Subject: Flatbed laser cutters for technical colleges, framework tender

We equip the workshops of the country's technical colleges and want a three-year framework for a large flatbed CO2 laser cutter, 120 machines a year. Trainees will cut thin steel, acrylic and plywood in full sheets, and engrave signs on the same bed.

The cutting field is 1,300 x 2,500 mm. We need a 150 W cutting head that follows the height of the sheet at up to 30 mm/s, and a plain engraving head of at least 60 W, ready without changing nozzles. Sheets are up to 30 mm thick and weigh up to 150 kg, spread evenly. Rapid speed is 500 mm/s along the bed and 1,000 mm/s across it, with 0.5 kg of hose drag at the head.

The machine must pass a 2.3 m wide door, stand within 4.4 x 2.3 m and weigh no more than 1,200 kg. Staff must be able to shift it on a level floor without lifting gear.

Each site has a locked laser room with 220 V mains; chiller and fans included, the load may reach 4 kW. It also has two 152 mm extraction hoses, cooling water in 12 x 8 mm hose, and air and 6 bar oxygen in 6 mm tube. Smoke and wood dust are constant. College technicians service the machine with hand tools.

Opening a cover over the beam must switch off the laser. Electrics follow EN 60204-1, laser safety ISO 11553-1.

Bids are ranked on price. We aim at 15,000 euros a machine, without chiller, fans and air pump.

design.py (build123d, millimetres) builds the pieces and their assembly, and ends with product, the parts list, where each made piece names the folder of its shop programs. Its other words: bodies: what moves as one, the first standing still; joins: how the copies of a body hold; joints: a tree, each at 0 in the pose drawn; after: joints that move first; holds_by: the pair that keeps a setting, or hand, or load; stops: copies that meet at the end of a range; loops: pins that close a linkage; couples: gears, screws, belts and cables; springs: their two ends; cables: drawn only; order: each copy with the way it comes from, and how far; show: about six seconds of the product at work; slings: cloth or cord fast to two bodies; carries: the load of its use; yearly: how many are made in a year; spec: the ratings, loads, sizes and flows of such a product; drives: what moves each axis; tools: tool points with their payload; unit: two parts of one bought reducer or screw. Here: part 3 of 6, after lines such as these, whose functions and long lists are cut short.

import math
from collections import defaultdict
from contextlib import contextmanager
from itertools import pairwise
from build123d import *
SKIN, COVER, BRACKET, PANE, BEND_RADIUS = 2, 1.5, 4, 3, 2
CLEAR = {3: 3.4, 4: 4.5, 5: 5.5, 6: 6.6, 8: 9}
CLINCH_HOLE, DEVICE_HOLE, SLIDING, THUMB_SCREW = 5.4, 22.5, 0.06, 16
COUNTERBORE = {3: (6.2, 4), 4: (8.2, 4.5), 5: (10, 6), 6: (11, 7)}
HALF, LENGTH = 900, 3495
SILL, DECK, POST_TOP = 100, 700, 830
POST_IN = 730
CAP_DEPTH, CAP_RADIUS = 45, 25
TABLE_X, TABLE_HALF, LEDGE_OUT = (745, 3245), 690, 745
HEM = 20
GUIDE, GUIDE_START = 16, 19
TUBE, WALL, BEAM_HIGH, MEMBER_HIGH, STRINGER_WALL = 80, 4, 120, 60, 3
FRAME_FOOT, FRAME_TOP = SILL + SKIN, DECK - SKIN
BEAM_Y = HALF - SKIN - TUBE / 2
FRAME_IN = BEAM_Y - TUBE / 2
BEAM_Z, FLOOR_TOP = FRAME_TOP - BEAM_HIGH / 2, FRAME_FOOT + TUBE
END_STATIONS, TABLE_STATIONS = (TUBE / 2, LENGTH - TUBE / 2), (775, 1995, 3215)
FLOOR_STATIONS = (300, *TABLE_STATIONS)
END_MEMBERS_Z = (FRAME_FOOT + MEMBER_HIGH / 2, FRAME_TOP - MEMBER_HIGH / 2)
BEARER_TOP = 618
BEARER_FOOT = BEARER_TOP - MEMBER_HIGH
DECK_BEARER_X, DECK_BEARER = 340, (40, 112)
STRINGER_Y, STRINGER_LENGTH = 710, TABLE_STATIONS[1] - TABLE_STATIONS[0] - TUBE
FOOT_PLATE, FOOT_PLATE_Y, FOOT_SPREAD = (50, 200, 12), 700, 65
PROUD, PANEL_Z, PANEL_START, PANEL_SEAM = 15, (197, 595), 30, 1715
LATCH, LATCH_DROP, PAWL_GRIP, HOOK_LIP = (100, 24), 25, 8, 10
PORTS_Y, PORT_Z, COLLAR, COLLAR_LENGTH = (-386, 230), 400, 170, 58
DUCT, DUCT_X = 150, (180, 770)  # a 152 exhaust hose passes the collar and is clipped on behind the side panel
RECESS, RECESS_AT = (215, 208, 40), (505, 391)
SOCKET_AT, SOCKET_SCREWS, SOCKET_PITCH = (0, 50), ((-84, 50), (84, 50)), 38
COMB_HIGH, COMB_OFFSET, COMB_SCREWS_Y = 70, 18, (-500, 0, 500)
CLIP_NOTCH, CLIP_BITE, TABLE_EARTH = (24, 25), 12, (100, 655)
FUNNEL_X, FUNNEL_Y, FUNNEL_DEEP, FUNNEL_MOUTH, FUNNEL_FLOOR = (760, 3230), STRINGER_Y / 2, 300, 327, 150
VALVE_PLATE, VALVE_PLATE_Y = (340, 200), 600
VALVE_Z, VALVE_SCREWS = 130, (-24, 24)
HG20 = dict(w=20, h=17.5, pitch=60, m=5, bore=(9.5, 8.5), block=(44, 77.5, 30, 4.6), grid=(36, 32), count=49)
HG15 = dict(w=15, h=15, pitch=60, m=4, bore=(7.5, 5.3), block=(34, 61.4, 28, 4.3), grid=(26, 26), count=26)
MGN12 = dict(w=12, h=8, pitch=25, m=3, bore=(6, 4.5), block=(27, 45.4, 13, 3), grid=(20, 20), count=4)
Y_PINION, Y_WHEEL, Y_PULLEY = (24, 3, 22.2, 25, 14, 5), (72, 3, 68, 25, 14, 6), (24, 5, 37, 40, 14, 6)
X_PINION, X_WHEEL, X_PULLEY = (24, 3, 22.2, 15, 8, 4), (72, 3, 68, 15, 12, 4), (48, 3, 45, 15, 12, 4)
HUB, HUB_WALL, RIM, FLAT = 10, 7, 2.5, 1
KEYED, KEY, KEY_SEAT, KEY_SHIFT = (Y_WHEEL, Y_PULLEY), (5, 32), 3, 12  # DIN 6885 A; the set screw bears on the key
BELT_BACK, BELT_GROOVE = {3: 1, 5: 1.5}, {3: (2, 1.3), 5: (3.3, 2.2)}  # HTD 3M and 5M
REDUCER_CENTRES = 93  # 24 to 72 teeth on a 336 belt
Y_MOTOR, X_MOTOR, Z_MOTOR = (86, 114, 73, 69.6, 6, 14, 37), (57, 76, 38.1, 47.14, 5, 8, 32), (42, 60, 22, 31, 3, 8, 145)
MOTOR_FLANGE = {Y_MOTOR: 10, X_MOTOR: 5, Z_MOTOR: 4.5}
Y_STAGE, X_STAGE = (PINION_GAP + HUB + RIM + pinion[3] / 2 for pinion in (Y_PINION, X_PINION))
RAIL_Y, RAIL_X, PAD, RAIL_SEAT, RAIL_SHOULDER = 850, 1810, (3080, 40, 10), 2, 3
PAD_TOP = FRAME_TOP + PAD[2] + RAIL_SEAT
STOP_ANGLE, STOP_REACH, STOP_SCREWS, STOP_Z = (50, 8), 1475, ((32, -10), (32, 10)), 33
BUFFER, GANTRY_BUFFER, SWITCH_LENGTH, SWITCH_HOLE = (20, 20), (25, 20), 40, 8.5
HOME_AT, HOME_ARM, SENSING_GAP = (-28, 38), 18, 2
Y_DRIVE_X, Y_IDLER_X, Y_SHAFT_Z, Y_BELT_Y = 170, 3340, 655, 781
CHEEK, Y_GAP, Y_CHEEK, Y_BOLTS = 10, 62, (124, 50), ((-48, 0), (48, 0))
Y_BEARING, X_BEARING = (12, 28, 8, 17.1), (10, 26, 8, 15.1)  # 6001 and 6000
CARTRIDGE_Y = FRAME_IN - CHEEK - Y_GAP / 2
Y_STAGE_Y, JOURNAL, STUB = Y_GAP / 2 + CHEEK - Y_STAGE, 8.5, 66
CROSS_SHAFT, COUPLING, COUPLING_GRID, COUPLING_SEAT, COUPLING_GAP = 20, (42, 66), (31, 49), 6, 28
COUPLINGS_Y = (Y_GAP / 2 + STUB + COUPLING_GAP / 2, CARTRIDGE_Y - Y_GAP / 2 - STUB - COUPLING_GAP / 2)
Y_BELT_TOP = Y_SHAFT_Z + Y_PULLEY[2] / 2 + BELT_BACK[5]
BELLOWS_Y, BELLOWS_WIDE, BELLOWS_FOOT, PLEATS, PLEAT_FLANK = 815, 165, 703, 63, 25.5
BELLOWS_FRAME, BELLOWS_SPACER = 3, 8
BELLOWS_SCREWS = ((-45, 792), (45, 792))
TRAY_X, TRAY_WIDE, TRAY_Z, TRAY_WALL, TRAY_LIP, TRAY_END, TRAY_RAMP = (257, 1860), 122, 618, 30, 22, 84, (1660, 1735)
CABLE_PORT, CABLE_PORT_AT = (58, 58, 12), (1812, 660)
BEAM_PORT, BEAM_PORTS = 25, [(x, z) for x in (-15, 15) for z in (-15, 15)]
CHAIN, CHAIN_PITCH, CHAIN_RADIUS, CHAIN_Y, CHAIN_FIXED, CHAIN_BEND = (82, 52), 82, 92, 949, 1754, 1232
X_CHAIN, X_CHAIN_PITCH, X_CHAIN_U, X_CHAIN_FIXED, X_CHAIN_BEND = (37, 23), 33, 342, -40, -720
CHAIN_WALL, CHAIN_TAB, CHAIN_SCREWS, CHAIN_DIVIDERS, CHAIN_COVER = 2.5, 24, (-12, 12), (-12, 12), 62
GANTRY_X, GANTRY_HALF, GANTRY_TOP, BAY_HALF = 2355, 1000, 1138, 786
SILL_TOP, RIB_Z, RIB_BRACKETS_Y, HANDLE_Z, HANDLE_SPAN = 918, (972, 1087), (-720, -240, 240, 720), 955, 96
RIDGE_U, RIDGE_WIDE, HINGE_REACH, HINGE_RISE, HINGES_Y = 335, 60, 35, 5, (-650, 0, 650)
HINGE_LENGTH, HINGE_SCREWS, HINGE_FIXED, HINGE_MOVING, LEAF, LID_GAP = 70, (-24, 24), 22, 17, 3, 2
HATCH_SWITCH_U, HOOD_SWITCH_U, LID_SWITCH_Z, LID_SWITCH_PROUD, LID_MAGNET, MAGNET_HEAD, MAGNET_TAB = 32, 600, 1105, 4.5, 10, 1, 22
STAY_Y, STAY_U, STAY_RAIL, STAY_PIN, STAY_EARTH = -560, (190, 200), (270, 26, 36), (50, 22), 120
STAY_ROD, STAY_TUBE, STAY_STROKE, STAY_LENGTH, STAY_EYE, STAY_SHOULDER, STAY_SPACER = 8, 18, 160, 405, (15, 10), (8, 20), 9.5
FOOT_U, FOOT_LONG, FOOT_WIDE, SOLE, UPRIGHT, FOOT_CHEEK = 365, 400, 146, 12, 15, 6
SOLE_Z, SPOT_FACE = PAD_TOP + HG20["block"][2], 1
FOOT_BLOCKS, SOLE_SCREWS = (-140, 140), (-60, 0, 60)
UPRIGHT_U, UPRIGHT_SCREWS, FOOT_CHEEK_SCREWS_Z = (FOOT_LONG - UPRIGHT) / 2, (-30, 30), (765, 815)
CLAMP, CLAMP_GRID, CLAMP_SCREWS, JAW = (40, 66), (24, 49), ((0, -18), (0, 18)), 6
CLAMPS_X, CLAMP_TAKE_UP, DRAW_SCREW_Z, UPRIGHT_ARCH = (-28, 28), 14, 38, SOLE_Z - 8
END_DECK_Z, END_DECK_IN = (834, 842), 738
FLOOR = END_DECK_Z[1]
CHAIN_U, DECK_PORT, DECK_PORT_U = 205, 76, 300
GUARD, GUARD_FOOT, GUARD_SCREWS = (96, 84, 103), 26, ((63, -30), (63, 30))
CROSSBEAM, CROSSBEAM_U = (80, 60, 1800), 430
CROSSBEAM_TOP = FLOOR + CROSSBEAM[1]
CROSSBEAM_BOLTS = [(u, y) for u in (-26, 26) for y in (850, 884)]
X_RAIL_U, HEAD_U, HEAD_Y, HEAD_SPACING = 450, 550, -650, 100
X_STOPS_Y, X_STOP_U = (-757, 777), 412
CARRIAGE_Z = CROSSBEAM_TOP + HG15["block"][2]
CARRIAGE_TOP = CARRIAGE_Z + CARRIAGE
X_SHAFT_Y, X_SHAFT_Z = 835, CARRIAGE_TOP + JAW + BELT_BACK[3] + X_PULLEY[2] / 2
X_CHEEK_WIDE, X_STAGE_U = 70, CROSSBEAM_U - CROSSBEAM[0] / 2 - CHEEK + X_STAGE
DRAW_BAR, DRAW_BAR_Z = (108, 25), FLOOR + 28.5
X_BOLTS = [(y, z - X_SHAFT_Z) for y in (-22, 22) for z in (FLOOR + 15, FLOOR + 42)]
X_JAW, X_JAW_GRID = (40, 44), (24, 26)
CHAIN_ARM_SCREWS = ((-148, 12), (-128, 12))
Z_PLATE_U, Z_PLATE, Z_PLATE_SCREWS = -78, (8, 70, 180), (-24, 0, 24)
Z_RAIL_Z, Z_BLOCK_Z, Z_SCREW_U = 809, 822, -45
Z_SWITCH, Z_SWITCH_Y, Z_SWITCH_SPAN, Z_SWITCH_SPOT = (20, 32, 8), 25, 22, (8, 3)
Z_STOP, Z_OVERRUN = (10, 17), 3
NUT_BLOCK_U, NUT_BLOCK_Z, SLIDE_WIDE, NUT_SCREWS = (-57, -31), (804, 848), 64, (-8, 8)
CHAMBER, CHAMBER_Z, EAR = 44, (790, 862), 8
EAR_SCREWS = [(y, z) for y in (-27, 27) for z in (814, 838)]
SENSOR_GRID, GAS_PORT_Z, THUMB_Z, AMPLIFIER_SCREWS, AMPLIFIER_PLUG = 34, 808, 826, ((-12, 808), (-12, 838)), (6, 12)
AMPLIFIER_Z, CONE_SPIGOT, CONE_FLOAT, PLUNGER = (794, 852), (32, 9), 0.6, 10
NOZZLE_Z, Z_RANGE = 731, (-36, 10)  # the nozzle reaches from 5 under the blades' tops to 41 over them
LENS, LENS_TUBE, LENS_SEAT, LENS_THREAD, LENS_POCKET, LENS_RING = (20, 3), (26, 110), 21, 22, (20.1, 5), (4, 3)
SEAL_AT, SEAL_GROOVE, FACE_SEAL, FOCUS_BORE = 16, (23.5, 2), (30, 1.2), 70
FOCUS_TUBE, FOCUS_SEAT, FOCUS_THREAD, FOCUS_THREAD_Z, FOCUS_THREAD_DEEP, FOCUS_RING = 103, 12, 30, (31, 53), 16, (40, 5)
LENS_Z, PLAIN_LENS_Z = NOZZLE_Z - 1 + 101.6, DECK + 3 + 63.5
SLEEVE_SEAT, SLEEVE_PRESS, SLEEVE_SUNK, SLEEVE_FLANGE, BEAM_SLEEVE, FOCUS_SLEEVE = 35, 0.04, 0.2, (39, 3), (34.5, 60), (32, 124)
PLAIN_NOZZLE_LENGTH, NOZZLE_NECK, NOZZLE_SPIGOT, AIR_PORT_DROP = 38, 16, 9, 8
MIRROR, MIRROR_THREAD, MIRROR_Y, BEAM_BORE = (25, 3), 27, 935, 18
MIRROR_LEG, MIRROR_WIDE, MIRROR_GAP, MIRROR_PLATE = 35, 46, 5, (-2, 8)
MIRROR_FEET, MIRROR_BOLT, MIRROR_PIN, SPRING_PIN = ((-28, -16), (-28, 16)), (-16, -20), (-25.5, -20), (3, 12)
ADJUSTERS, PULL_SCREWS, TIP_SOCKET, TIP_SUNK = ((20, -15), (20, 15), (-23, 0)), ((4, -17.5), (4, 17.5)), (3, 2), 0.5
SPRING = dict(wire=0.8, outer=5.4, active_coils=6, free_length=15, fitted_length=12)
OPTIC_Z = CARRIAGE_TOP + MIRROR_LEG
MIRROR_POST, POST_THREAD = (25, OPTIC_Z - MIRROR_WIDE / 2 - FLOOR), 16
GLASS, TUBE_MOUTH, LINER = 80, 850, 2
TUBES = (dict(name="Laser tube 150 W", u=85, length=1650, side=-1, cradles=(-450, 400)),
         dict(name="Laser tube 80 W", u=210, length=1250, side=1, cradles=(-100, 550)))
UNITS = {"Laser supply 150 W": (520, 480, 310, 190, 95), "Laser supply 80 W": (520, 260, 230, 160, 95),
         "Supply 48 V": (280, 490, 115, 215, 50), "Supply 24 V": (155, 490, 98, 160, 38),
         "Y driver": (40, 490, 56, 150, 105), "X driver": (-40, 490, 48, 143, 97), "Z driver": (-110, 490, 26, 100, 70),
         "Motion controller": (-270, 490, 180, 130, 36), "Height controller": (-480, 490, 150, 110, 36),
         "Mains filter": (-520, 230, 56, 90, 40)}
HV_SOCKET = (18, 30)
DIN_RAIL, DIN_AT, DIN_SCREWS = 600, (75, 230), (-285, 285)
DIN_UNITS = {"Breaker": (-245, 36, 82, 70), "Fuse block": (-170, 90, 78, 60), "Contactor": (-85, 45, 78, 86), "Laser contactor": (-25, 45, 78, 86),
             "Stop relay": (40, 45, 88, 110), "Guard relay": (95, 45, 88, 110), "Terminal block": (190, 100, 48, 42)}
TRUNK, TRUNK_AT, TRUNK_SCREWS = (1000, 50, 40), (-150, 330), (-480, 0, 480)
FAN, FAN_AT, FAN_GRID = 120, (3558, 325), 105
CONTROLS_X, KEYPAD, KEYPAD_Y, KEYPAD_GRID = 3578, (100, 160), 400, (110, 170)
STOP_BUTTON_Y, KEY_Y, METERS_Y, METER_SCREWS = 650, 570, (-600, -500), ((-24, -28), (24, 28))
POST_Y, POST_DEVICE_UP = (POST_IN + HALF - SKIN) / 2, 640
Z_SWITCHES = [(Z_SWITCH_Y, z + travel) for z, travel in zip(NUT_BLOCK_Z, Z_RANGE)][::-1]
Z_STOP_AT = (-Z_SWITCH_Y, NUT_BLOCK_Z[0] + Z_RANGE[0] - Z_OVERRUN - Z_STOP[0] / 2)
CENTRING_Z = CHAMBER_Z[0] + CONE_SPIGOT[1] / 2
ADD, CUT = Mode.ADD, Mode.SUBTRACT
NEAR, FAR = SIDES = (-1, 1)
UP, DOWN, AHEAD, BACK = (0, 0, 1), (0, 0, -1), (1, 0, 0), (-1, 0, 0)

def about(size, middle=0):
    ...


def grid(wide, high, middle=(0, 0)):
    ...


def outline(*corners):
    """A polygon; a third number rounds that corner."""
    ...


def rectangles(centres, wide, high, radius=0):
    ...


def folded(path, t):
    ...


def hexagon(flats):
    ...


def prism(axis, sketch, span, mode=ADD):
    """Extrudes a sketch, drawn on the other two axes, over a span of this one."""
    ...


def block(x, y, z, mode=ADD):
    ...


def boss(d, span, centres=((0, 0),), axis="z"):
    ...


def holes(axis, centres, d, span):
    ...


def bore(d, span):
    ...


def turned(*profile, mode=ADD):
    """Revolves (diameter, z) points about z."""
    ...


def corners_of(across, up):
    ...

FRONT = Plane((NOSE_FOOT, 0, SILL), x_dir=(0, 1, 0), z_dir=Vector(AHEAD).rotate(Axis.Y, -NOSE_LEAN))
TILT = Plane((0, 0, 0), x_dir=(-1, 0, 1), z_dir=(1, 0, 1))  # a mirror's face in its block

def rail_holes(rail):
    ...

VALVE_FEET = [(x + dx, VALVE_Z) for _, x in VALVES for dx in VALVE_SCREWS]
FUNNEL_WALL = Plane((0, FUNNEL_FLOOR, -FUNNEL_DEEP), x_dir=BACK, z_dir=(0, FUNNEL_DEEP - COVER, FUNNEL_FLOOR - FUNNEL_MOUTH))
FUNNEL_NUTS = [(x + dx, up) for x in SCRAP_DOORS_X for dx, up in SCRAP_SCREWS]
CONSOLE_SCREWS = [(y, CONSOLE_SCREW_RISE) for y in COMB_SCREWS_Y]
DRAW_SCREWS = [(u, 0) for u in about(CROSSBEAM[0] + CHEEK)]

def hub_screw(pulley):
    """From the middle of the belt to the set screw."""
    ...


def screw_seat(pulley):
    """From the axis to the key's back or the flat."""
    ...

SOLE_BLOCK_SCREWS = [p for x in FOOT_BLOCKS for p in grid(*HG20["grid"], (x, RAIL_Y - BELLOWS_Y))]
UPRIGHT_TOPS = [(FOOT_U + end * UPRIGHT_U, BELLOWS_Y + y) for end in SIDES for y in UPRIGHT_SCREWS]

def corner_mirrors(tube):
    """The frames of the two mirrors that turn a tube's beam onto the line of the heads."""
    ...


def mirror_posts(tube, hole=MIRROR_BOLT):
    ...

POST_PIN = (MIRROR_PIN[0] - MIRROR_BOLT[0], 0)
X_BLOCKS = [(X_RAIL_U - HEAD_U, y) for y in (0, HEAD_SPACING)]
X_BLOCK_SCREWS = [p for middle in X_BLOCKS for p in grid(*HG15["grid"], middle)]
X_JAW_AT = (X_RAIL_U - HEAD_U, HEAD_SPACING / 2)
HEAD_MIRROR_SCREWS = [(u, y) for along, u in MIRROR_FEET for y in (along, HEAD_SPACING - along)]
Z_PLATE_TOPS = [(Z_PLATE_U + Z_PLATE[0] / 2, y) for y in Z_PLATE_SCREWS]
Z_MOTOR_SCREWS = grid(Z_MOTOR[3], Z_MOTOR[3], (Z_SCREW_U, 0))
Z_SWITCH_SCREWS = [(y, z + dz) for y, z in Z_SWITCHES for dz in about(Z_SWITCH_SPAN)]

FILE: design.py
def make_bellows(length):
    """Pleated cloth over three sides, between two end frames."""
    def pleat(x, inset):
        half, top, cloth = BELLOWS_WIDE / 2 - inset, POST_TOP - inset, 1.2
        corners = [(-half, BELLOWS_FOOT), (-half, top), (half, top), (half, BELLOWS_FOOT), (half - cloth, BELLOWS_FOOT),
                   (half - cloth, top - cloth), (cloth - half, top - cloth), (cloth - half, BELLOWS_FOOT)]
        return Plane.YZ.offset(x) * outline(*corners)

    frame = BELLOWS_FRAME
    step = (length - 2 * frame) / (2 * PLEATS)
    deep = math.sqrt(PLEAT_FLANK ** 2 - step ** 2)
    with BuildPart() as part:
        loft([pleat(frame + k * step, k % 2 * deep) for k in range(2 * PLEATS + 1)], ruled=True, clean=False)
        for end in ((0, frame), (length - frame, length)):
            block(end, about(BELLOWS_WIDE), (BELLOWS_FOOT, POST_TOP))
            block(end, about(BELLOWS_WIDE - 40), (BELLOWS_FOOT, BELLOWS_SCREWS[0][1] - 12), CUT)
            holes("x", BELLOWS_SCREWS, BELLOWS_SPACER - 0.3, end)
    return part.part


def chain_joints(path, pitch):
    count = round(path.length / pitch)
    return [(path.position_at(k / count), path.tangent_at(k / count)) for k in range(count + 1)]


def chain_path(fixed, bend, rise, upper):
    """From the fixed end back to the bend, round it and along the upper run."""
    with BuildLine() as path:
        Line(fixed, (bend, fixed[1]))
        turn = ThreePointArc((bend, fixed[1]), (bend - rise / 2, fixed[1] + rise / 2), (bend, fixed[1] + rise))
        Polyline(turn @ 1, *upper)
    return path.wire()


def make_drag_chain(size, joints, tab_side, dividers=()):
    """Closed links between side plates, with a spring clip on each and a screw tab at either end. A chain with dividers has covers on catches."""
    wide, high = size

    def band(half, over=0):
        ends = [(p + t * (over * ((k > 0) - (k < len(joints) - 1))), Vector(-t.Y, t.X)) for k, (p, t) in enumerate(joints)]
        return outline(*[tuple(p + n * half)[:2] for p, n in ends], *[tuple(p - n * half)[:2] for p, n in ends[::-1]])

    def along(point, way):
        return Location(point, math.degrees(math.atan2(way.Y, way.X)))

    with BuildSketch() as gaps:
        with Locations(*[along(p, t) * Pos(0, side * high / 2) for p, t in joints[1:-1] for side in SIDES]):
            Rectangle(high / 12, 0.7 * high)
    with BuildSketch() as clips:
        with Locations(*[along((a + b) / 2, b - a) for (a, _), (b, _) in pairwise(joints)]):
            Rectangle(0.7 * high, 0.2 * high)
            with GridLocations(0.7 * high, 0, 2, 1):
                Circle(0.15 * high)
        if dividers:
            with Locations(*[along(a, b - a) * Pos(0.25 * high, side * 0.33 * high) for (a, _), (b, _) in pairwise(joints) for side in SIDES]):
                Rectangle(0.25 * high, 0.2 * high)
    plates = wide - 3
    with BuildPart() as part:
        prism("y", band(high / 2), about(plates))
        prism("y", clips.sketch, about(wide))
        prism("y", band(high / 2 - CHAIN_WALL, 1), about(plates - 2 * CHAIN_WALL), CUT)
        for y, seam in zip(dividers, about(CHAIN_COVER)):
            prism("y", band(high / 2 - CHAIN_WALL / 2), about(COVER, y))
            prism("y", band(high / 2 + 1, 1) - band(high / 2 - 0.8, 2), about(1, seam), CUT)
        prism("y", gaps.sketch, about(wide), CUT)
        for (end, _), side in ((joints[0], -1), (joints[-1], tab_side)):
            wall = (end.Y + side * high / 2, end.Y + side * (high / 2 - CHAIN_WALL))
            block((end.X - 2, end.X + CHAIN_TAB), about(plates), wall)
            holes("z", [(end.X + CHAIN_TAB / 2, y) for y in CHAIN_SCREWS], CLEAR[4], wall)
    return part.part


CHAIN_LOW, CHAIN_HIGH = TRAY_Z + SKIN + CHAIN[1] / 2, END_DECK_Z[0] - CHAIN[1] / 2
Y_LINKS = chain_joints(chain_path((CHAIN_FIXED, CHAIN_LOW), CHAIN_BEND, 2 * CHAIN_RADIUS,
                                  [(GANTRY_X - 50, CHAIN_HIGH), (GANTRY_X + CHAIN_U, CHAIN_HIGH)]), CHAIN_PITCH)
X_CHAIN_LOW, X_CHAIN_HIGH = FLOOR + SKIN + X_CHAIN[1] / 2, CARRIAGE_TOP + BRACKET + X_CHAIN[1] / 2
X_LINKS = chain_joints(chain_path((X_CHAIN_FIXED, X_CHAIN_LOW), X_CHAIN_BEND, X_CHAIN_HIGH - X_CHAIN_LOW, [(HEAD_Y, X_CHAIN_HIGH)]), X_CHAIN_PITCH)


def make_hinge_base():
    """About the hinge line, which runs along y."""
    leaf = (-HINGE_RISE, LEAF - HINGE_RISE)
    with BuildPart() as part:
        block((5 - HINGE_REACH, -2), about(HINGE_LENGTH), leaf)
        boss(9, about(HINGE_LENGTH), axis="y")
        block(about(10), about(24.2), about(12), CUT)
        boss(5, about(HINGE_LENGTH), axis="y")
        holes("z", [(-HINGE_FIXED, y) for y in HINGE_SCREWS], CLEAR[4], leaf)
    return part.part


def make_hinge_leaf():
    leaf = (LID_GAP - LEAF, LID_GAP)
    with BuildPart() as part:
        block(leaf, about(HINGE_LENGTH), (-HINGE_MOVING - 7, -6))
        block(leaf, about(24), (-7, 0))
        boss(9, about(24), axis="y")
        holes("y", [(0, 0)], 5.02, about(24))
        holes("x", [(y, -HINGE_MOVING) for y in HINGE_SCREWS], 4, leaf)
    return part.part


def stay_eye():
    boss(STAY_EYE[0], about(STAY_EYE[1]), axis="y")
    holes("y", [(0, 0)], STAY_SHOULDER[0] + 0.1, about(STAY_EYE[1]))


def make_gas_spring_rod():
    with BuildPart() as part:
        boss(STAY_ROD, (0, STAY_STROKE + 45))
        stay_eye()
    return part.part


def make_gas_spring_cylinder():
    neck, mouth = 20, STAY_LENGTH - STAY_STROKE - 25
    with BuildPart() as part:
        turned((0, 0), (STAY_ROD, 0), (STAY_ROD, -neck), (STAY_TUBE, -neck, 2), (STAY_TUBE, -mouth, 2), (0, -mouth))
        bore(STAY_ROD + SLIDING, (-2 * neck, -mouth))
        stay_eye()
    return part.part


def make_handle():
    half = HANDLE_SPAN / 2
    with BuildPart() as part:
        with BuildLine(Plane.XZ):
            FilletPolyline((-half, 0), (-half, 26), (half, 26), (half, 0), radius=12)
        with BuildSketch():
            with Locations((-half, 0)):
                Circle(5)
        sweep()
        holes("z", [(-half, 0), (half, 0)], 4, (0, 10))
    return part.part


def make_panel_latch():
    with BuildPart() as part:
        prism("z", rectangles([(0, 0)], *LATCH, 2), (0, -PROUD - SKIN))
        prism("z", rectangles([(0, 0)], LATCH[0] + 10, LATCH[1] + 8, 4), (0, 1.5))
        block(about(8), about(8), (-PROUD, -PROUD - 2 * SKIN + 0.2))
        prism("z", rectangles([(-30, 0)], 32, LATCH[1] - 5, 2), (1.5, -10), CUT)
        bore(4, (-PROUD - 2 * SKIN, -8))
    return part.part


def make_door_lock():
    with BuildPart() as part:
        add(make_panel_latch())
        boss(18, (0, 3), [(32, 0)])
        prism("z", rectangles([(32, 0)], 2, 9), (3, -10), CUT)
    return part.part


# ---------------------------------------------------------------- bought optics, fluid parts and electrics

TUBE_NECK, TUBE_NIPPLE, TUBE_PIN = 70, 130, (30, 32)


def make_laser_tube(length):
    """Gas jacket, water jacket and bore; the beam leaves at z = 0. Water nipples and terminal pins stand along +x."""
    with BuildPart() as part:
        turned((0, 0), (40, 0), (40, TUBE_NECK - 20), (GLASS, TUBE_NECK), (GLASS, length - TUBE_NECK), (40, length - TUBE_NECK + 20), (40, length), (0, length))
        turned(*corners_of((36, GLASS - 5), (TUBE_NECK + 2, length - TUBE_NECK - 2)), mode=CUT)
        nipples = [(0, TUBE_NIPPLE), (0, length - TUBE_NIPPLE)]
        boss(9, (0, GLASS / 2 + 18), nipples, "x")
        boss(3, (0, TUBE_PIN[1]), [(0, TUBE_PIN[0]), (0, length - TUBE_PIN[0])], "x")
        turned(*corners_of((16, 32), (TUBE_NECK + 2, length - TUBE_NECK - 2)), mode=CUT)
        holes("x", nipples, 6, (12, GLASS))
        holes("x", [(0, TUBE_NECK + 10)], 3, (-GLASS / 2 + 4, -GLASS))
        bore(12, (0, length - 10))
    return part.part


def make_anode_boot():
    """Covers the anode's pin and the end of its lead; z runs out from the tube's axis."""
    with BuildPart() as part:
        turned((3, 20), (24, 20), (24, 42), (16, 60), (10, 60), (10, TUBE_PIN[1] - 2), (3, TUBE_PIN[1] - 2))
    return part.part


def make_sensor_cone():
    tip, (spigot, top) = NOZZLE_Z + 22 - CHAMBER_Z[0], CONE_SPIGOT
    with BuildPart() as part:
        prism("z", rectangles([(0, 0)], CHAMBER, CHAMBER, 3), (0, -4))
        turned((0, top), (spigot - 1, top), (spigot, top - 0.5), (spigot, 0), (35, 0), (35, -20), (24, tip), (0, tip))
        turned((0, top), (24, top), (24, -18), (14, -28), (14, tip), (0, tip), mode=CUT)
        holes("z", grid(SENSOR_GRID, SENSOR_GRID), 3 + 2 * CONE_FLOAT, (0, -4))
        boss(7, (15, 26), [(0, -14)], "y")
    return part.part


def make_ceramic_ring():
    with BuildPart() as part:
        turned((8, 6), (14, 6), (14, 0), (22, 0), (22, -10), (8, -10))
    return part.part


def make_cutting_nozzle():
    with BuildPart() as part:
        turned((5.5, 5), (8, 5), (8, 0), (18, 0), (18, -4), (5, -12), (2, -12))
    return part.part


def make_push_fitting():
    with BuildPart() as part:
        turned((0, -4), (5, -4), (5, 0), (10, 0), (10, 16), (0, 16))
        bore(2.5, (-4, 16))
        bore(6.1, (6, 16))
    return part.part


def make_bulkhead_nipple():
    with BuildPart() as part:
        turned((0, -30), (9, -30), (9, -12), (12, -12), (12, 0), (9, 0), (9, 24), (0, 24))
        prism("z", hexagon(17), (0, 5))
        bore(6, (-30, 24))
    return part.part


def make_gas_bulkhead():
    with BuildPart() as part:
        boss(12, (-22, 10))
        prism("z", hexagon(17), (0, 5))
        bore(6.1, (-22, 10))
    return part.part


def make_sensor_amplifier():
    with BuildPart() as part:
        block((-17, 20), (0, 3), (802, 844))
        block((-7, 20), (0, 22), (802, 844))
        boss(7, AMPLIFIER_Z, [AMPLIFIER_PLUG])
        holes("y", AMPLIFIER_SCREWS, CLEAR[3], (0, 3))
    return part.part


def make_limit_switch():
    """It trips when the nut block's edge reaches the middle of its raised spot."""
    with BuildPart() as part:
        block(about(Z_SWITCH[0]), about(Z_SWITCH[1]), (0, Z_SWITCH[2]))
        boss(Z_SWITCH_SPOT[0], (0, Z_SWITCH[2] + Z_SWITCH_SPOT[1]))
        holes("z", [(0, y) for y in about(Z_SWITCH_SPAN)], CLEAR[3], (0, Z_SWITCH[2]))
    return part.part


def make_lid_magnet():
    with BuildPart() as part:
        turned((0, -LID_MAGNET), (8, -LID_MAGNET), (8, 0), (12, 0), (12, MAGNET_HEAD), (0, MAGNET_HEAD))
    return part.part


def make_inline_unit(head_d, head_high, port=12):
    """A valve body with a port at either end and its coil, knob or reed capsule on top."""
    with BuildPart() as part:
        block(about(60), about(24), (0, 3))
        block(about(30), about(44), (0, 30))
        boss(port, about(76), [(0, 16)], "y")
        boss(head_d, (30, 30 + head_high))
        holes("y", [(0, 16)], 6, about(76))
        holes("z", [(x, 0) for x in VALVE_SCREWS], CLEAR[4], (0, 3))
    return part.part


def make_cabinet_unit(name):
    """A vented case with two screw ears and a terminal strip along its lower edge; high voltage leaves by a shrouded socket in the side."""
    wide, high, deep = UNITS[name][2:]
    ways = range(-(min(wide, 120) // 16), min(wide, 120) // 16 + 1)
    with BuildPart() as part:
        block(about(wide), about(high), (0, deep))
        block(about(min(wide, 60)), about(high + 28), (0, 2))
        prism("z", rectangles([(0, high / 2 - 12 - 8 * k) for k in range(high // 24)], wide - 14, 3), (deep - 2, deep), CUT)
        block(about(5 * len(ways) + 4), about(14, 10 - high / 2), (deep, deep + 12))
        holes("z", [(5 * k, 10 - high / 2) for k in ways], 3.2, (deep + 8, deep + 12))
        holes("z", [(0, y) for y in about(high + 14)], CLEAR[4], (0, 2))
        if name.startswith("Laser"):
            boss(HV_SOCKET[0], (wide / 2, wide / 2 + HV_SOCKET[1]), [(0, deep / 2)], "x")
    return part.part


def make_din_rail():
    with BuildPart() as part:
        prism("x", folded([(-17.5, 6.5), (-13.5, 6.5), (-13.5, 0), (13.5, 0), (13.5, 6.5), (17.5, 6.5)], 1), about(DIN_RAIL))
        holes("z", [(x, 0) for x in DIN_SCREWS], CLEAR[4], (0, 1))
    return part.part


def make_din_unit(name):
    wide, high, deep = DIN_UNITS[name][1:]
    poles = [(14 * (k - (wide // 14 - 1) / 2), y) for k in range(wide // 14) for y in about(high - 12)]
    with BuildPart() as part:
        block(about(wide), about(high), (4, 0.7 * deep))
        block(about(wide), about(0.5 * high), (4, deep))
        block(about(wide), about(34), (4, 7.5), CUT)
        block(about(wide), about(35), (6.5, 7.5), CUT)
        holes("z", poles, 6.5, (0.7 * deep, 0.7 * deep - 6))
    return part.part


def make_trunking():
    with BuildPart() as part:
        block(about(TRUNK[0]), about(TRUNK[1]), (0, TRUNK[2]))
        block(about(TRUNK[0]), about(TRUNK[1] - 4), (2, TRUNK[2]), CUT)
        prism("z", rectangles([(x, 0) for x in range(20 - TRUNK[0] // 2, TRUNK[0] // 2, 20)], 8, TRUNK[1]), (10, TRUNK[2]), CUT)
        holes("z", [(x, 0) for x in TRUNK_SCREWS], CLEAR[4], (0, 2))
    return part.part


def make_fan():
    with BuildPart() as part:
        prism("z", rectangles([(0, 0)], FAN, FAN, 6), (0, -25))
        bore(FAN - 6, (0, -25))
        boss(44, (-2, -25))
        with BuildSketch(Plane.XY.offset(-25)):
            with PolarLocations(39, 7):
                Rectangle(38, 12)
        extrude(amount=4)
        holes("z", grid(FAN_GRID, FAN_GRID), 4, (0, -25))
    return part.part


def make_fan_filter():
    with BuildPart() as part:
        prism("z", rectangles([(0, 0)], FAN + 5, FAN + 5, 6), (0, 10))
        prism("z", rectangles([(0, y) for y in range(-40, 41, 10)], FAN - 26, 6), (0, 10), CUT)
        holes("z", grid(FAN_GRID, FAN_GRID), CLEAR[4], (0, 10))
        holes("z", grid(FAN_GRID, FAN_GRID), 9, (6, 10))
    return part.part


def make_keypad():
    with BuildPart() as part:
        prism("z", rectangles([(0, 0)], *KEYPAD, 4), (0, -24))
        prism("z", rectangles([(0, 0)], KEYPAD[0] + 22, KEYPAD[1] + 22, 6), (0, 4))
        block((-45, 10), (-70, 10), (3, 4), CUT)
        keys = [(x, y) for x in (-36, -18, 0) for y in (28, 46, 64)] + [(30, y) for y in range(-62, 65, 18)]
        prism("z", rectangles(keys, 13, 13, 2), (4, 5))
        holes("z", grid(*KEYPAD_GRID), CLEAR[4], (0, 4))
    return part.part


def make_panel_device(*head):
    """A 22 mm panel device; head is its profile above the panel."""
    with BuildPart() as part:
        turned((0, -40), (20, -40), (20, -14), (22, -14), (22, 0), *head, (0, head[-1][1]))
    return part.part


def make_main_switch():
    with BuildPart() as part:
        add(make_panel_device((44, 0), (44, 14)))
        prism("z", rectangles([(0, 0)], 48, 48, 4), (0, 5))
        prism("z", rectangles([(0, 0)], 10, 42, 4), (14, 30))
    return part.part


def make_mains_gland():
    with BuildPart() as part:
        turned((0, -12), (22, -12), (22, 0), (25, 0), (25, 22, 6), (0, 22))
        prism("z", hexagon(27), (0, 5))
        bore(10, (-12, 22))
    return part.part


def make_meter():
    with BuildPart() as part:
        prism("z", rectangles([(0, 0)], 60, 68, 3), (0, 4))
        block(about(52), about(44), (4, 11))
        boss(48, (0, -30))
        holes("z", METER_SCREWS, CLEAR[4], (0, 4))
    return part.part


PLUG_PINS = ((-7, -6), (7, -6), (0, 9))
SOCKETS_X = [(k - 1.5) * SOCKET_PITCH for k in range(4)]


def make_socket_strip():
    with BuildPart() as part:
        prism("z", rectangles([(0, 0)], 184, 66, 4), (0, 10))
        prism("z", rectangles([(0, 0)], 140, 30, 2), (0, -18))
        prism("z", rectangles([(x + dx, y) for x in SOCKETS_X for dx, y in PLUG_PINS], 2, 7), (10, -8), CUT)
        holes("z", [(x, 0) for x, _ in SOCKET_SCREWS], CLEAR[4], (0, 10))
    return part.part


def make_mains_plug():
    with BuildPart() as part:
        prism("z", outline((-18, 20, 12), (-18, -12, 6), (-8, -34), (8, -34), (18, -12, 6), (18, 20, 12)), (0, 24))
        prism("z", rectangles(PLUG_PINS, 2, 7), (0, -16))
    return part.part


# ---------------------------------------------------------------- where each copy goes, in the order of assembly

# Screws on the drives, the gantry and the heads go in with medium threadlocker.
PLACES, BODIES, JOINS, SPRINGS, EARTHS = defaultdict(list), defaultdict(list), [], [], {}
STEPS, LINK = [[]], ["bed"]
ALONG_Y = (0, 1, 0)


def at(x=0, y=0, z=0, axis=UP, x_dir=None):
    """A place whose own z points along an axis."""
    return Plane((x, y, z), x_dir=x_dir or (ALONG_Y if abs(Vector(axis).X) > 0.9 else AHEAD), z_dir=axis).location


def out(side):
    return 0, side, 0


def turn(side):
    return Rot(Z=0 if side == FAR else 180)


def heading(place, way):
    return tuple(round(v, 5) + 0 for v in (place * Pos(way)).position - place.position)


@contextmanager
def on(body):
    LINK.append(body)
    yield
    LINK.pop()


def step(names, way, travel, then=()):
    """The way out of a place: one move along a direction, then any further ones."""
    if then:
        return {"put": names, "path": [[travel * v for v in way], *map(list, then)]}
    return {"put": names, "from": list(way), "travel": travel}


@contextmanager
def aside(name, way, travel, then=()):
    """Builds a group on the bench, then brings it in."""
    STEPS.append([])
    yield
    STEPS[-2] += [{"group": name, "steps": STEPS[-1]}, step(["@" + name], way, travel, then)]
    STEPS.pop()


def copy_at(piece, place, body=None):
    PLACES[piece].append(place)
    name = f"{piece}-{len(PLACES[piece])}"
    BODIES[body or LINK[-1]].append(name)
    return name


def put(piece, places, way=UP, travel=300, then=(), **joins):
    """Fits copies from a direction in their own frames; joins name the copies that they are joined to."""
    batches, names = defaultdict(list), []
    for place in places if isinstance(places, list) else [places]:
        names.append(copy_at(piece, place))
        batches[way if isinstance(way, str) else heading(place, way)].append(names[-1])
    for course, batch in batches.items():
        STEPS[-1].append({"put": batch, "in_place": course} if isinstance(way, str) else step(batch, course, travel, then))
    JOINS.extend([name, other, kind] for name in names for kind, others in joins.items() for other in others)
    return names


def put_unit(fixed, moving, place, body, way=UP, travel=60):
    """Fits the two parts of a bought unit in one step."""
    names = [copy_at(fixed, place), copy_at(moving, place, body)]
    STEPS[-1].append(step(names, heading(place, way), travel))
    return names


def fasten(piece, frame, axis, centres, level, then=(), **joins):
    """Screws or nuts whose heads bear on a level and face along "+x", "-z" and so on."""
    k = "xyz".index(axis[1])
    way = [0, 0, 0]
    way[k] = int(axis[0] + "1")
    travel = int(piece.rpartition("x")[2]) + 3 if "screw" in piece else 30
    return put(piece, [frame * at(*c[:k], level, *c[k:], way) for c in centres], travel=travel, then=then, **joins)


def put_clinched(piece, place, way, travel, nuts, **joins):
    """A sheet that gets its clinch nuts on the bench; nuts are their frame, axis, centres and level."""
    with aside(f"{piece} {len(PLACES[piece]) + 1} with nuts", heading(place, way), travel):
        sheet = put(piece, place, **joins)
        fasten("Clinch nut", *nuts, press=sheet)
    return sheet


def fit_earth(name, face, t):
    """A stud with its lug, on a bare spot of a sheet."""
    EARTHS[name] = LINK[-1], face
    fasten("Button screw M5x12", face, "-z", [(0, 0)], -t)
    put("Earth lug", face, travel=30)
    fasten("Nut M5", face, "+z", [(0, 0)], 1)


def weld_brackets(places, panel):
    """Brackets with clinch nuts behind a raised panel."""
    for place in places:
        with aside(f"panel bracket {len(PLACES['Panel bracket']) + 1}", heading(place, DOWN), 40):
            bracket = put("Panel bracket", place, weld=panel)
            put("Clinch nut", place * Pos(0, 0, COVER), travel=20, press=bracket)


BED, GANTRY = Pos(), Pos(GANTRY_X, 0, 0)
HEAD = GANTRY * Pos(HEAD_U, HEAD_Y, 0)
PLATE = at(LENGTH + SKIN, axis=AHEAD)
RECESS_FLOOR = at(RECESS[2] - CAP_DEPTH - PROUD, *RECESS_AT, BACK, out(NEAR))
VALVE_FACE = at(FLOOR_STATIONS[0] - HEM, VALVE_PLATE_Y, FLOOR_TOP, BACK, out(NEAR))
FUNNELS = {side: Pos(sum(FUNNEL_X) / 2, side * FUNNEL_Y, BEARER_FOOT) * turn(side) for side in SIDES}
POST_DEVICES = {side: FRONT.location * Pos(side * POST_Y, POST_DEVICE_UP) for side in SIDES}
CLIP_PARK = (TABLE_STATIONS[2] - 2 * COMB_OFFSET + SKIN / 2, 0, BEARER_TOP + CLIP_NOTCH[1])
SIDE_NAME = {NEAR: "Near", FAR: "Far"}


def weld_bed():
    """MIG-welded frame with funnels and stitch-welded skins, coated as one."""
    sills, beams = [], []
    for side in SIDES:
        sills += put("Bottom beam", Pos(0, side * BEAM_Y, FRAME_FOOT + TUBE / 2))
    floor = put("Floor member", [Pos(x, 0, FRAME_FOOT + TUBE / 2) for x in FLOOR_STATIONS], weld=sills)
    for x, member in zip(FLOOR_STATIONS, floor):
        put("Foot plate", [Pos(x, side * FOOT_PLATE_Y, FRAME_FOOT) * turn(side) for side in SIDES], DOWN, 30, weld=[member])
    for side, sill in zip(SIDES, sills):
        legs = put("Leg", [Pos(x, side * BEAM_Y, FLOOR_TOP) for x in END_STATIONS + TABLE_STATIONS], weld=[sill])
        beams += put(f"{SIDE_NAME[side]} top beam", Pos(0, side * BEAM_Y, BEAM_Z), weld=legs)
    rear, front = [[put(piece, Pos(x, 0, z), travel=700, weld=pair) for z, pair in zip(END_MEMBERS_Z, (sills, beams))]
                   for piece, x in zip(("Rear member", "Front member"), END_STATIONS)]
    bearers = put("Table bearer", [Pos(x, 0, BEARER_TOP - MEMBER_HIGH / 2) for x in TABLE_STATIONS], weld=beams)
    stringers = {side: [name for x, pair in zip(TABLE_STATIONS, pairwise(bearers))
                        for name in put("Stringer", Pos(x + TUBE / 2, side * STRINGER_Y, BEARER_TOP - MEMBER_HIGH / 2), weld=pair)] for side in (NEAR, 0, FAR)}
    put("Reducer lug", Pos(Y_DRIVE_X, -Y_GAP / 2 - 2 * CHEEK, Y_SHAFT_Z), weld=rear[1])
    put_clinched("Valve plate", VALVE_FACE, ALONG_Y, 700, (VALVE_FACE, "-z", VALVE_FEET, -SKIN), weld=floor[:1])
    for side, port in zip(SIDES, PORTS_Y):
        nuts = (FUNNELS[side] * FUNNEL_WALL.location, "-z", FUNNEL_NUTS, -COVER)
        funnel = put_clinched("Funnel", FUNNELS[side], (side, 0, 0), 2800, nuts, weld=stringers[side] + stringers[0])
        put("Funnel end", Pos(FUNNEL_X[1], side * FUNNEL_Y, BEARER_FOOT), AHEAD, 400, weld=funnel)
        outlet = put(f"{SIDE_NAME[side]} funnel outlet", Pos(FUNNEL_X[0] - COVER, side * FUNNEL_Y, BEARER_FOOT), BACK, 200, weld=funnel)
        stay = put("Duct stay", Pos(FLOOR_STATIONS[0], port, PORT_Z), travel=600, weld=floor[:1])
        put("Duct", at(DUCT_X[0], port, PORT_Z, AHEAD), DOWN, 800, weld=outlet + stay)
    put("Deck bearer", Pos(DECK_BEARER_X, 0, 0), weld=beams)
    put_clinched("Cabinet floor", BED, AHEAD, 300, (FRONT.location, "-z", CONSOLE_SCREWS, -2 * SKIN), weld=sills)
    for side, beam, sill in zip(SIDES, beams, sills):
        put("Rail pad", Pos(RAIL_X, side * RAIL_Y, FRAME_TOP), weld=[beam])
        put("Table ledge", Pos(sum(TABLE_X) / 2, side * TABLE_HALF, DECK) * turn(side), weld=stringers[side])
        put("Bellows plate", Pos(0, side * BELLOWS_Y, 0), BACK, weld=[beam] + rear[1])
        skins = [put(f"{SIDE_NAME[side]} {end} skin", Pos(0, side * HALF, 0), out(side), weld=[beam, sill])[0] for end in ("rear", "front")]
        put("Bellows guide", Pos((GUIDE_START + LENGTH - 3) / 2, side * HALF, DECK) * turn(-side), weld=skins)
        post = put("Front post", Pos(LENGTH, side * POST_Y, 0), travel=800, weld=skins[1:])
        put("Post cheek", Pos(LENGTH, side * (POST_IN + SKIN / 2), 0), out(-side), weld=post)
    return sills, beams


def line_beams(sills, beams):
    for side, sill, beam in zip(SIDES, sills, beams):
        for end, mouth, x in zip(SIDES, (0, LENGTH), (Y_DRIVE_X, Y_IDLER_X)):
            put("Tube plug", at(mouth, side * BEAM_Y, FRAME_FOOT + TUBE / 2, (end, 0, 0)), travel=30, press=[sill])
            put("Nut bar", at(x, side * (FRAME_IN + WALL), Y_SHAFT_Z, out(side)), (end, 0, 0), abs(x - mouth) + Y_CHEEK[0] / 2 + 5)
            put("Edge liner", Pos(mouth, side * BEAM_Y, BEAM_Z) * turn(end), AHEAD, 30, glue=[beam])
        put("Beam grommet", [at(CABLE_PORT_AT[0] + x, side * (HALF - SKIN), CABLE_PORT_AT[1] + z, out(side)) for x, z in BEAM_PORTS], travel=20)


def fit_feet():
    under = FRAME_FOOT - FOOT_PLATE[2]
    for x in FLOOR_STATIONS:
        for side in SIDES:
            y = side * (FOOT_PLATE_Y + FOOT_SPREAD)
            with aside(f"{SIDE_NAME[side]} foot at {x}", DOWN, 60):
                put("Levelling foot", Pos(x, y, 0))
                put("Nut M16", at(x, y, under, DOWN), DOWN, 70)
    # The castors hang clear of the floor; their swivel and wheel are drawn fixed
    put("Castor", [Pos(x, side * (FOOT_PLATE_Y - FOOT_SPREAD), under) for x in FLOOR_STATIONS for side in SIDES], DOWN, 40)


def fit_rail(axis, rail, place, screw, blocks, body):
    put(f"{axis} rail", place, travel=150)
    fasten(screw, place, "+z", rail_holes(rail), rail["h"] - rail["bore"][1])
    with on(body):
        for x in blocks:
            put(f"{axis} block", place * Pos(x, 0, 0), AHEAD, rail["count"] * rail["pitch"] / 2 - x + rail["block"][1] / 2 + 2)


def fit_stop(buffer, place, home=None):
    """A bracket whose buffer looks along its -x. home: the side on which a switch looks up, and the height of the face that passes over it."""
    foot = STOP_ANGLE[1]
    put("Stop bracket", place, travel=80)
    if home:
        side, target = home
        with aside(f"home switch {len(PLACES['Home switch']) + 1}", UP, 100):
            put("Switch arm", place * at(z=foot + BRACKET / 2, axis=(0, 0, side)))
            fit_switch("Home switch", place * at(HOME_AT[0], side * HOME_AT[1], foot + BRACKET, DOWN), target - SENSING_GAP - foot - BRACKET, BRACKET)
    fasten("Cap screw M5x20" if home else "Cap screw M5x16", place, "+z", STOP_SCREWS, foot + BRACKET if home else foot)
    put(buffer, place * at(0, 0, STOP_Z, BACK), travel=15)


def fit_switch(piece, wall, proud, thickness, then=()):
    """An M8 switch between two nuts; it looks along -z of the wall."""
    put(piece, wall * Pos(0, 0, -proud), travel=proud + 8)
    put("Nut M8x1", wall * at(axis=DOWN), travel=proud + 1)
    put("Nut M8x1", wall * Pos(0, 0, thickness), travel=SWITCH_LENGTH - proud, then=then)


def fit_pulley(piece, pulley, place, way=UP, travel=70):
    if pulley in KEYED:
        put("Parallel key", place * Pos(pulley[4] / 2 - KEY_SEAT, 0, -hub_screw(pulley)), AHEAD, 60)
    put(piece, place, way, travel)
    put(f"Set screw M{pulley[5]}x8", place * at(screw_seat(pulley) + 8, 0, -hub_screw(pulley), AHEAD), travel=10)


def fit_cheek(piece, place, body):
    """A cheek of the X axis with its bearing pushed in; it comes from its closed side."""
    with aside(f"{piece} {len(PLACES[piece]) + 1}", heading(place, DOWN), 40):
        put(piece, place)
        _, inner = put_unit("Bearing 6000 outer", "Bearing 6000 inner", place * Pos(0, 0, -X_BEARING[2]), body, travel=20)
    return inner


def fit_cartridge(x, y, side, shaft_piece, pulley_piece, pulley, belt_y, body, last_cheek="Y cheek"):
    """A pulley shaft between two cheeks, stacked against a wall that lies toward side.

    Both bearings are pressed onto the shaft on the bench, by their inner rings; on the frame they only slide into their cheeks.
    """
    middle = at(x, y, Y_SHAFT_Z, out(side), UP)
    first, last = [at(x, y + way * Y_GAP / 2, Y_SHAFT_Z, out(-way)) for way in (side, -side)]
    spindle = middle if last_cheek == "Y cheek" else middle * Rot(X=180)
    inward = DOWN if spindle is middle else UP
    put("Y cheek", first, travel=60)
    with aside(f"{shaft_piece} {len(PLACES[shaft_piece]) + 1} with bearings", out(-side), 80):
        with on(body):
            spun = put(shaft_piece, spindle)
            fit_pulley(pulley_piece, pulley, spindle * Pos(0, 0, belt_y), inward, 150)
        for cheek in (first, last):
            _, inner = put_unit("Bearing 6001 outer", "Bearing 6001 inner", cheek * Pos(0, 0, -Y_BEARING[2]), body, DOWN, 80)
            JOINS.append([inner, spun[0], "press"])
    if pulley == Y_WHEEL:
        put("Y reducer belt", at(x, belt_y, Y_SHAFT_Z, ALONG_Y, DOWN), travel=120)
    put("Cheek spacer", [at(x + dx, y, Y_SHAFT_Z, out(-side)) for dx, _ in Y_BOLTS], travel=80)
    put(last_cheek, last, DOWN, 80)
    fasten("Cap screw M8x100" if spindle is middle else "Cap screw M8x90", last, "-z", Y_BOLTS, -CHEEK)


def fit_motor(axis, motor, pinion, face, stage, screw):
    """The pinion goes onto the motor on the bench, close to its bearing, and passes through the plate's pilot hole."""
    with aside(f"{axis} motor with pinion", heading(face, DOWN), 45):
        put_unit(f"{axis} motor", f"{axis} rotor", face, f"{axis} rotor")
        with on(f"{axis} rotor"):
            fit_pulley(f"{axis} pinion", pinion, face * Pos(0, 0, stage))
    fasten(screw, face, "-z", grid(motor[3], motor[3]), -MOTOR_FLANGE[motor], [heading(face, (0, 0, -motor[1]))])
    fasten(f"Nut M{motor[4]}", face, "+z", grid(motor[3], motor[3]), CHEEK)

def fit_y_axis():
    for k, side in enumerate(SIDES):
        rail = Pos(RAIL_X, side * RAIL_Y, PAD_TOP)
        put("Rail seat", rail * turn(side), "poured", glue=[f"Rail pad-{k + 1}"])
        fit_rail("Y", HG20, rail, "Cap screw M5x20", [GANTRY_X + FOOT_U + x - RAIL_X for x in FOOT_BLOCKS], "gantry")
        for end in SIDES:
            fit_stop("Gantry buffer", rail * Pos(end * STOP_REACH, 0, 0) * turn(end), (1, UPRIGHT_ARCH - PAD_TOP) if side == NEAR and end > 0 else None)
        for x, piece, body in ((Y_DRIVE_X, "Y drive shaft", "Y shaft"), (Y_IDLER_X, "Y idler shaft", f"{SIDE_NAME[side]} Y idler")):
            fit_cartridge(x, side * CARTRIDGE_Y, side, piece, "Y pulley", Y_PULLEY, Y_BELT_Y - CARTRIDGE_Y, body)
        put("Y belt", at(Y_DRIVE_X, side * Y_BELT_Y, Y_SHAFT_Z, ALONG_Y), "threaded")
    fit_cartridge(Y_DRIVE_X, 0, NEAR, "Y centre shaft", "Y wheel", Y_WHEEL, Y_STAGE_Y, "Y shaft", "Y motor plate")
    fit_motor("Y", Y_MOTOR, Y_PINION, at(Y_DRIVE_X, Y_STAGE_Y + Y_STAGE, Y_SHAFT_Z - REDUCER_CENTRES, out(NEAR)), Y_STAGE, "Cap screw M6x30")
    # The couplings flex by what the three shafts are out of line; they clamp at any angle, so the gantry is squared before they are tightened
    with on("Y shaft"):
        for k, side in enumerate(SIDES):
            sleeves = [at(Y_DRIVE_X, side * y, Y_SHAFT_Z, out(side * way), UP) for y, way in zip(COUPLINGS_Y, (1, -1))]
            stubs = ("Y centre shaft-1", f"Y drive shaft-{k + 1}")
            shells = [put("Coupling", place, travel=30, clamp=[stub])[0] for place, stub in zip(sleeves, stubs)]
            cross = put("Cross shaft", at(Y_DRIVE_X, side * sum(COUPLINGS_Y) / 2, Y_SHAFT_Z, ALONG_Y, UP), AHEAD, clamp=shells)
            for place, stub in zip(sleeves, stubs):
                put("Coupling cap", place, AHEAD, clamp=[stub])
                put("Coupling cap 20", place, AHEAD, clamp=cross)
                fasten("Cap screw M5x16", place, "+x", grid(*COUPLING_GRID), COUPLING_SEAT)


def fit_gantry_foot(side):
    """The belt's draw screw is reached from the table, with the inner foot cheek off."""
    foot = GANTRY * Pos(FOOT_U, side * BELLOWS_Y, 0) * turn(side)
    clamps = [foot * Pos(x, Y_BELT_Y - BELLOWS_Y, Y_BELT_TOP) for x in CLAMPS_X]
    with aside(f"{SIDE_NAME[side]} sole", UP, 200):
        put("Sole", foot * Pos(0, 0, SOLE_Z))
        for piece, clamp in zip(("Y belt clamp", "Y belt tensioner"), clamps):
            put(piece, clamp, DOWN)
            fasten("Cap screw M6x25", clamp, "+z", CLAMP_SCREWS, SOLE_Z + SOLE - Y_BELT_TOP)
        fasten("Cap screw M6x70", clamps[1], "+x", [(0, DRAW_SCREW_Z)], CLAMP[0] / 2)
        for end in SIDES:
            upright = foot * Pos(end * UPRIGHT_U, 0, 0) * turn(end)
            put("Upright", upright, AHEAD)
            fasten("Cap screw M6x20", upright, "+x", [(y, SOLE_Z + SOLE / 2) for y in SOLE_SCREWS], UPRIGHT / 2 - COUNTERBORE[6][1])
    fasten("Cap screw M5x16", foot, "+z", SOLE_BLOCK_SCREWS, SOLE_Z + SOLE - SPOT_FACE)
    for clamp in clamps:
        put("Y belt jaw", clamp * at(z=-BELT_BACK[5], axis=DOWN), travel=10)
        fasten("Cap screw M5x16", clamp, "-z", grid(*CLAMP_GRID), -BELT_BACK[5] - JAW)


def fit_mirror_post(place):
    with aside(f"mirror post {len(PLACES['Mirror post']) + 1}", UP, 100):
        post = put("Mirror post", place)
        for z, way in ((SPRING_PIN[1] / 2, DOWN), (MIRROR_POST[1] - SPRING_PIN[1] / 2, UP)):
            put("Spring pin", place * at(*POST_PIN, z, way), travel=20, press=post)


def fit_bridge():
    for side, tube in zip(SIDES, TUBES):
        port = GANTRY * Pos(DECK_PORT_U, side * CHAIN_Y, FLOOR)
        with aside(f"{SIDE_NAME[side]} deck with posts", UP, 300):
            put(f"{SIDE_NAME[side]} end deck", GANTRY * Pos(0, 0, END_DECK_Z[0]))
            put("Deck grommet", port, travel=20)
            put("Hose guard", port)
            fasten("Button screw M4x8", port, "+z", GUARD_SCREWS, SKIN)
            for spot, plane in zip(mirror_posts(tube), corner_mirrors(tube)):
                fit_mirror_post(GANTRY * at(*spot, FLOOR, x_dir=tuple(plane.x_dir)))
            fasten("Countersunk screw M6x20", GANTRY, "-z", mirror_posts(tube), END_DECK_Z[0])
        fasten("Cap screw M6x20", GANTRY, "+z", [(u, side * y) for u, y in UPRIGHT_TOPS], FLOOR)
    put("Crossbeam", GANTRY * Pos(CROSSBEAM_U, 0, FLOOR))
    fasten("Cap screw M6x70", GANTRY, "+z", [(CROSSBEAM_U + u, side * y) for side in SIDES for u, y in CROSSBEAM_BOLTS], CROSSBEAM_TOP)


def fit_x_axis():
    fit_rail("X", HG15, GANTRY * at(X_RAIL_U, 0, CROSSBEAM_TOP, x_dir=ALONG_Y), "Cap screw M4x16", [HEAD_Y + y for _, y in X_BLOCKS], "carriage")
    fit_x_stop(FAR)
    for side, body, plate in ((NEAR, "X idler", "X cheek"), (FAR, "X shaft", "X motor plate")):
        rear, front = [GANTRY * at(u, side * X_SHAFT_Y, X_SHAFT_Z, way, out(way[0])) for u, way in zip(about(CROSSBEAM[0], CROSSBEAM_U), (AHEAD, BACK))]
        spindle = GANTRY * at(0, side * X_SHAFT_Y, X_SHAFT_Z, AHEAD, out(side))
        first = fit_cheek(plate, rear, body)
        fasten("Cap screw M5x16", rear, "-z", X_BOLTS, -CHEEK)
        with on(body):
            spun = put("X shaft", spindle * Pos(0, 0, CROSSBEAM_U), travel=60, press=[first])
            if side == FAR:
                with on("gantry"):
                    fit_motor("X", X_MOTOR, X_PINION, GANTRY * at(X_STAGE_U - X_STAGE, X_SHAFT_Y, X_SHAFT_Z + REDUCER_CENTRES, AHEAD), X_STAGE, "Cap screw M5x20")
                    put("X reducer belt", GANTRY * at(X_STAGE_U, X_SHAFT_Y, X_SHAFT_Z, AHEAD, UP), travel=100)
                fit_pulley("X wheel", X_WHEEL, spindle * at(z=X_STAGE_U, axis=DOWN), DOWN, 100)
            fit_pulley("X pulley", X_PULLEY, spindle * Pos(0, 0, X_RAIL_U))
        JOINS.append([fit_cheek("X cheek", front, body), spun[0], "press"])
        fasten("Cap screw M5x16", front, "-z", X_BOLTS, -CHEEK)
    bar = GANTRY * at(CROSSBEAM_U, -CROSSBEAM[2] / 2, DRAW_BAR_Z, out(NEAR))
    put("Draw bar", bar)
    fasten("Cap screw M5x45", bar, "+z", DRAW_SCREWS, BRACKET)


def fit_x_stop(side, home=None):
    fit_stop("Buffer", GANTRY * at(X_STOP_U, X_STOPS_Y[SIDES.index(side)], CROSSBEAM_TOP, x_dir=out(side)), home)


def fit_mirror(place, body):
    """Two springs pull the mirror's plate onto three adjusting screws, each with a lock nut; two of their tips stand in sockets."""
    plate = place * TILT.location
    put("Mirror block", place)
    put("Mirror plate", plate, travel=30)
    put("Mirror", plate, travel=20)
    put("Mirror ring", plate * Pos(0, 0, MIRROR[1]), travel=20)
    fasten("Thin nut M4", plate, "+z", ADJUSTERS, MIRROR_PLATE[1])
    put("Thumb screw", [plate * Pos(*p, -MIRROR_GAP - sunk) for p, sunk in zip(ADJUSTERS, (TIP_SUNK, TIP_SUNK, 0))], travel=20)
    seats = [plate * Pos(*p, MIRROR_PLATE[1]) for p in PULL_SCREWS]
    for name, seat in zip(put("Mirror spring", seats, travel=20), seats):
        SPRINGS.append({"copy": name, "from": [body, list(seat.position)], "to": [body, list((seat * Pos(0, 0, SPRING["fitted_length"])).position)]})
    fasten("Cap screw M3x30", plate, "+z", PULL_SCREWS, MIRROR_PLATE[1] + SPRING["fitted_length"])


def fit_lens_tube(piece, seat, y, lens_z):
    """The ring presses an O-ring onto the lens, which cushions it and seals it to its pocket."""
    tube, under = HEAD * Pos(0, y, lens_z + LENS[1] / 2 - seat), seat - LENS[1]
    put(piece, tube)
    put("Lens", tube * Pos(0, 0, under), DOWN, 30)
    put("Lens O-ring", tube * Pos(0, 0, under - FACE_SEAL[1] / 2), DOWN, 30)
    put("Lens ring", tube * at(z=under - FACE_SEAL[1] - LENS_RING[1], axis=DOWN), travel=30)
    return tube


def fit_carriage():
    face = Z_PLATE_U + Z_PLATE[0]
    with aside("carriage plate", UP, 250):
        plate = put("Carriage plate", HEAD * Pos(0, 0, CARRIAGE_Z))
        for piece, y in (("Beam sleeve", 0), ("Focus sleeve", HEAD_SPACING)):
            put(piece, HEAD * Pos(0, y, CARRIAGE_TOP - SLEEVE_SUNK), press=plate)
        put("Z plate", HEAD * Pos(Z_PLATE_U, 0, CARRIAGE_Z), DOWN)
        fasten("Cap screw M4x16", HEAD, "+z", Z_PLATE_TOPS, CARRIAGE_TOP - COUNTERBORE[4][1])
    fasten("Cap screw M4x10", HEAD, "+z", X_BLOCK_SCREWS, CARRIAGE_TOP - COUNTERBORE[4][1])
    jaw = HEAD * at(*X_JAW_AT, CARRIAGE_TOP, x_dir=ALONG_Y)
    put("X belt jaw", jaw)
    with on("gantry"):
        put("X belt", GANTRY * at(X_RAIL_U, -X_SHAFT_Y, X_SHAFT_Z, AHEAD), "threaded")
    put("X belt jaw", jaw * Pos(0, 0, JAW + BELT_BACK[3]), out(NEAR), 60)
    fasten("Cap screw M4x20", jaw, "+z", grid(*X_JAW_GRID), 2 * JAW + BELT_BACK[3])
    put("Chain arm", HEAD * Pos(0, 0, CARRIAGE_TOP), travel=60)
    fasten("Cap screw M4x12", HEAD, "+z", CHAIN_ARM_SCREWS, CARRIAGE_TOP + BRACKET)
    fit_rail("Z", MGN12, HEAD * at(face, 0, Z_RAIL_Z, AHEAD, DOWN), "Cap screw M3x10", [Z_RAIL_Z - Z_BLOCK_Z], "head")
    put("Z limit switch", [HEAD * at(face, *p, AHEAD) for p in Z_SWITCHES])
    fasten("Button screw M3x16", HEAD, "+x", Z_SWITCH_SCREWS, face + Z_SWITCH[2])
    # Past the lower switch the nut block lands on this sleeve, before its ball block reaches the rail's end
    put("Z stop sleeve", HEAD * at(face, *Z_STOP_AT, AHEAD), travel=30)
    fasten("Cap screw M5x25", HEAD, "+x", [Z_STOP_AT], face + Z_STOP[1])
    with on("head"):
        with aside("nut block", AHEAD, 150):
            put("Nut block", HEAD)
            put("Lead nut", HEAD * Pos(Z_SCREW_U, 0, NUT_BLOCK_Z[1]), travel=30)
            fasten("Cap screw M3x10", HEAD, "+z", [(Z_SCREW_U, y) for y in NUT_SCREWS], NUT_BLOCK_Z[1] + 3.5)
        fasten("Cap screw M3x25", HEAD, "+x", grid(*MGN12["grid"], (0, Z_BLOCK_Z)), NUT_BLOCK_U[1] - COUNTERBORE[3][1])
    put_unit("Z motor", "Z lead screw", HEAD * at(Z_SCREW_U, 0, CARRIAGE_TOP, DOWN, ALONG_Y), "Z rotor", DOWN, 160)
    fasten("Cap screw M3x14", HEAD, "-z", Z_MOTOR_SCREWS, CARRIAGE_Z, [(0, -70, 0)])


def fit_head_mirror(y, side, screws):
    with aside(f"head mirror at {y}", UP, 100):
        fit_mirror(HEAD * at(0, y, OPTIC_Z, x_dir=out(side)), "carriage")
    fasten("Cap screw M4x16", HEAD, "-z", screws, CARRIAGE_Z)


def fit_mixed_head():
    fit_head_mirror(0, FAR, HEAD_MIRROR_SCREWS[::2])
    with on("head"):
        with aside("mixed head", DOWN, 47, [(90, 0, 0)]):
            tube = fit_lens_tube("Focus tube", FOCUS_SEAT, 0, LENS_Z)
            put("Tube O-ring", tube * Pos(0, 0, SEAL_AT), DOWN, 40)
            put("Lens chamber", HEAD, DOWN, 60)
            put("Focus ring", HEAD * Pos(0, 0, CHAMBER_Z[1]), travel=80)
            put("Push fitting", HEAD * at(CHAMBER / 2, 0, GAS_PORT_Z, AHEAD), travel=20)
            put("Face O-ring", HEAD * Pos(0, 0, CHAMBER_Z[0] + CONE_SPIGOT[1] + FACE_SEAL[1] / 2), DOWN, 20)
            put("Sensor cone", HEAD * Pos(0, 0, CHAMBER_Z[0]), DOWN, 30)
            spokes = [HEAD * Rot(Z=angle) * at(CONE_SPIGOT[0] / 2, 0, CENTRING_Z, AHEAD) for angle in (-90, 0, 90, 180)]
            put("Set screw M4x8", [spoke * Pos(0, 0, 8) for spoke in spokes[:2]], travel=20)
            put("Spring plunger", spokes[2:], travel=20)
            fasten("Flange screw M3x10", HEAD, "-z", grid(SENSOR_GRID, SENSOR_GRID), CHAMBER_Z[0] - 4)
            put("Ceramic ring", HEAD * Pos(0, 0, NOZZLE_Z + 22), DOWN, 20)
            put("Cutting nozzle", HEAD * Pos(0, 0, NOZZLE_Z + 12), DOWN, 20)
        fasten("Cap screw M4x16", HEAD, "+x", EAR_SCREWS, NUT_BLOCK_U[1] + EAR)
        put("Sensor amplifier", HEAD * Pos(0, CHAMBER / 2, 0), AHEAD, 60)
        fasten("Cap screw M3x8", HEAD, "+y", AMPLIFIER_SCREWS, CHAMBER / 2 + 3)


def fit_plain_head():
    fit_head_mirror(HEAD_SPACING, NEAR, HEAD_MIRROR_SCREWS[1::2])
    with aside("plain head", DOWN, 45, [(80, 0, 0)]):
        tube = fit_lens_tube("Lens tube", LENS_SEAT, HEAD_SPACING, PLAIN_LENS_Z)
        put("Plain nozzle", tube, DOWN, 30)
        put("Push fitting", tube * at(LENS_TUBE[0] / 2 - FLAT, 0, -AIR_PORT_DROP, AHEAD), travel=20)
    put("Thumb screw", HEAD * at((LENS_TUBE[0] - SLIDING) / 2, HEAD_SPACING, THUMB_Z, AHEAD), travel=20)


STAY_RAILS = [GANTRY * at(u - STAY_PIN[0], STAY_Y, z, way) for u, z, way in zip(STAY_U, (FLOOR + SKIN, GANTRY_TOP - COVER), (UP, DOWN))]
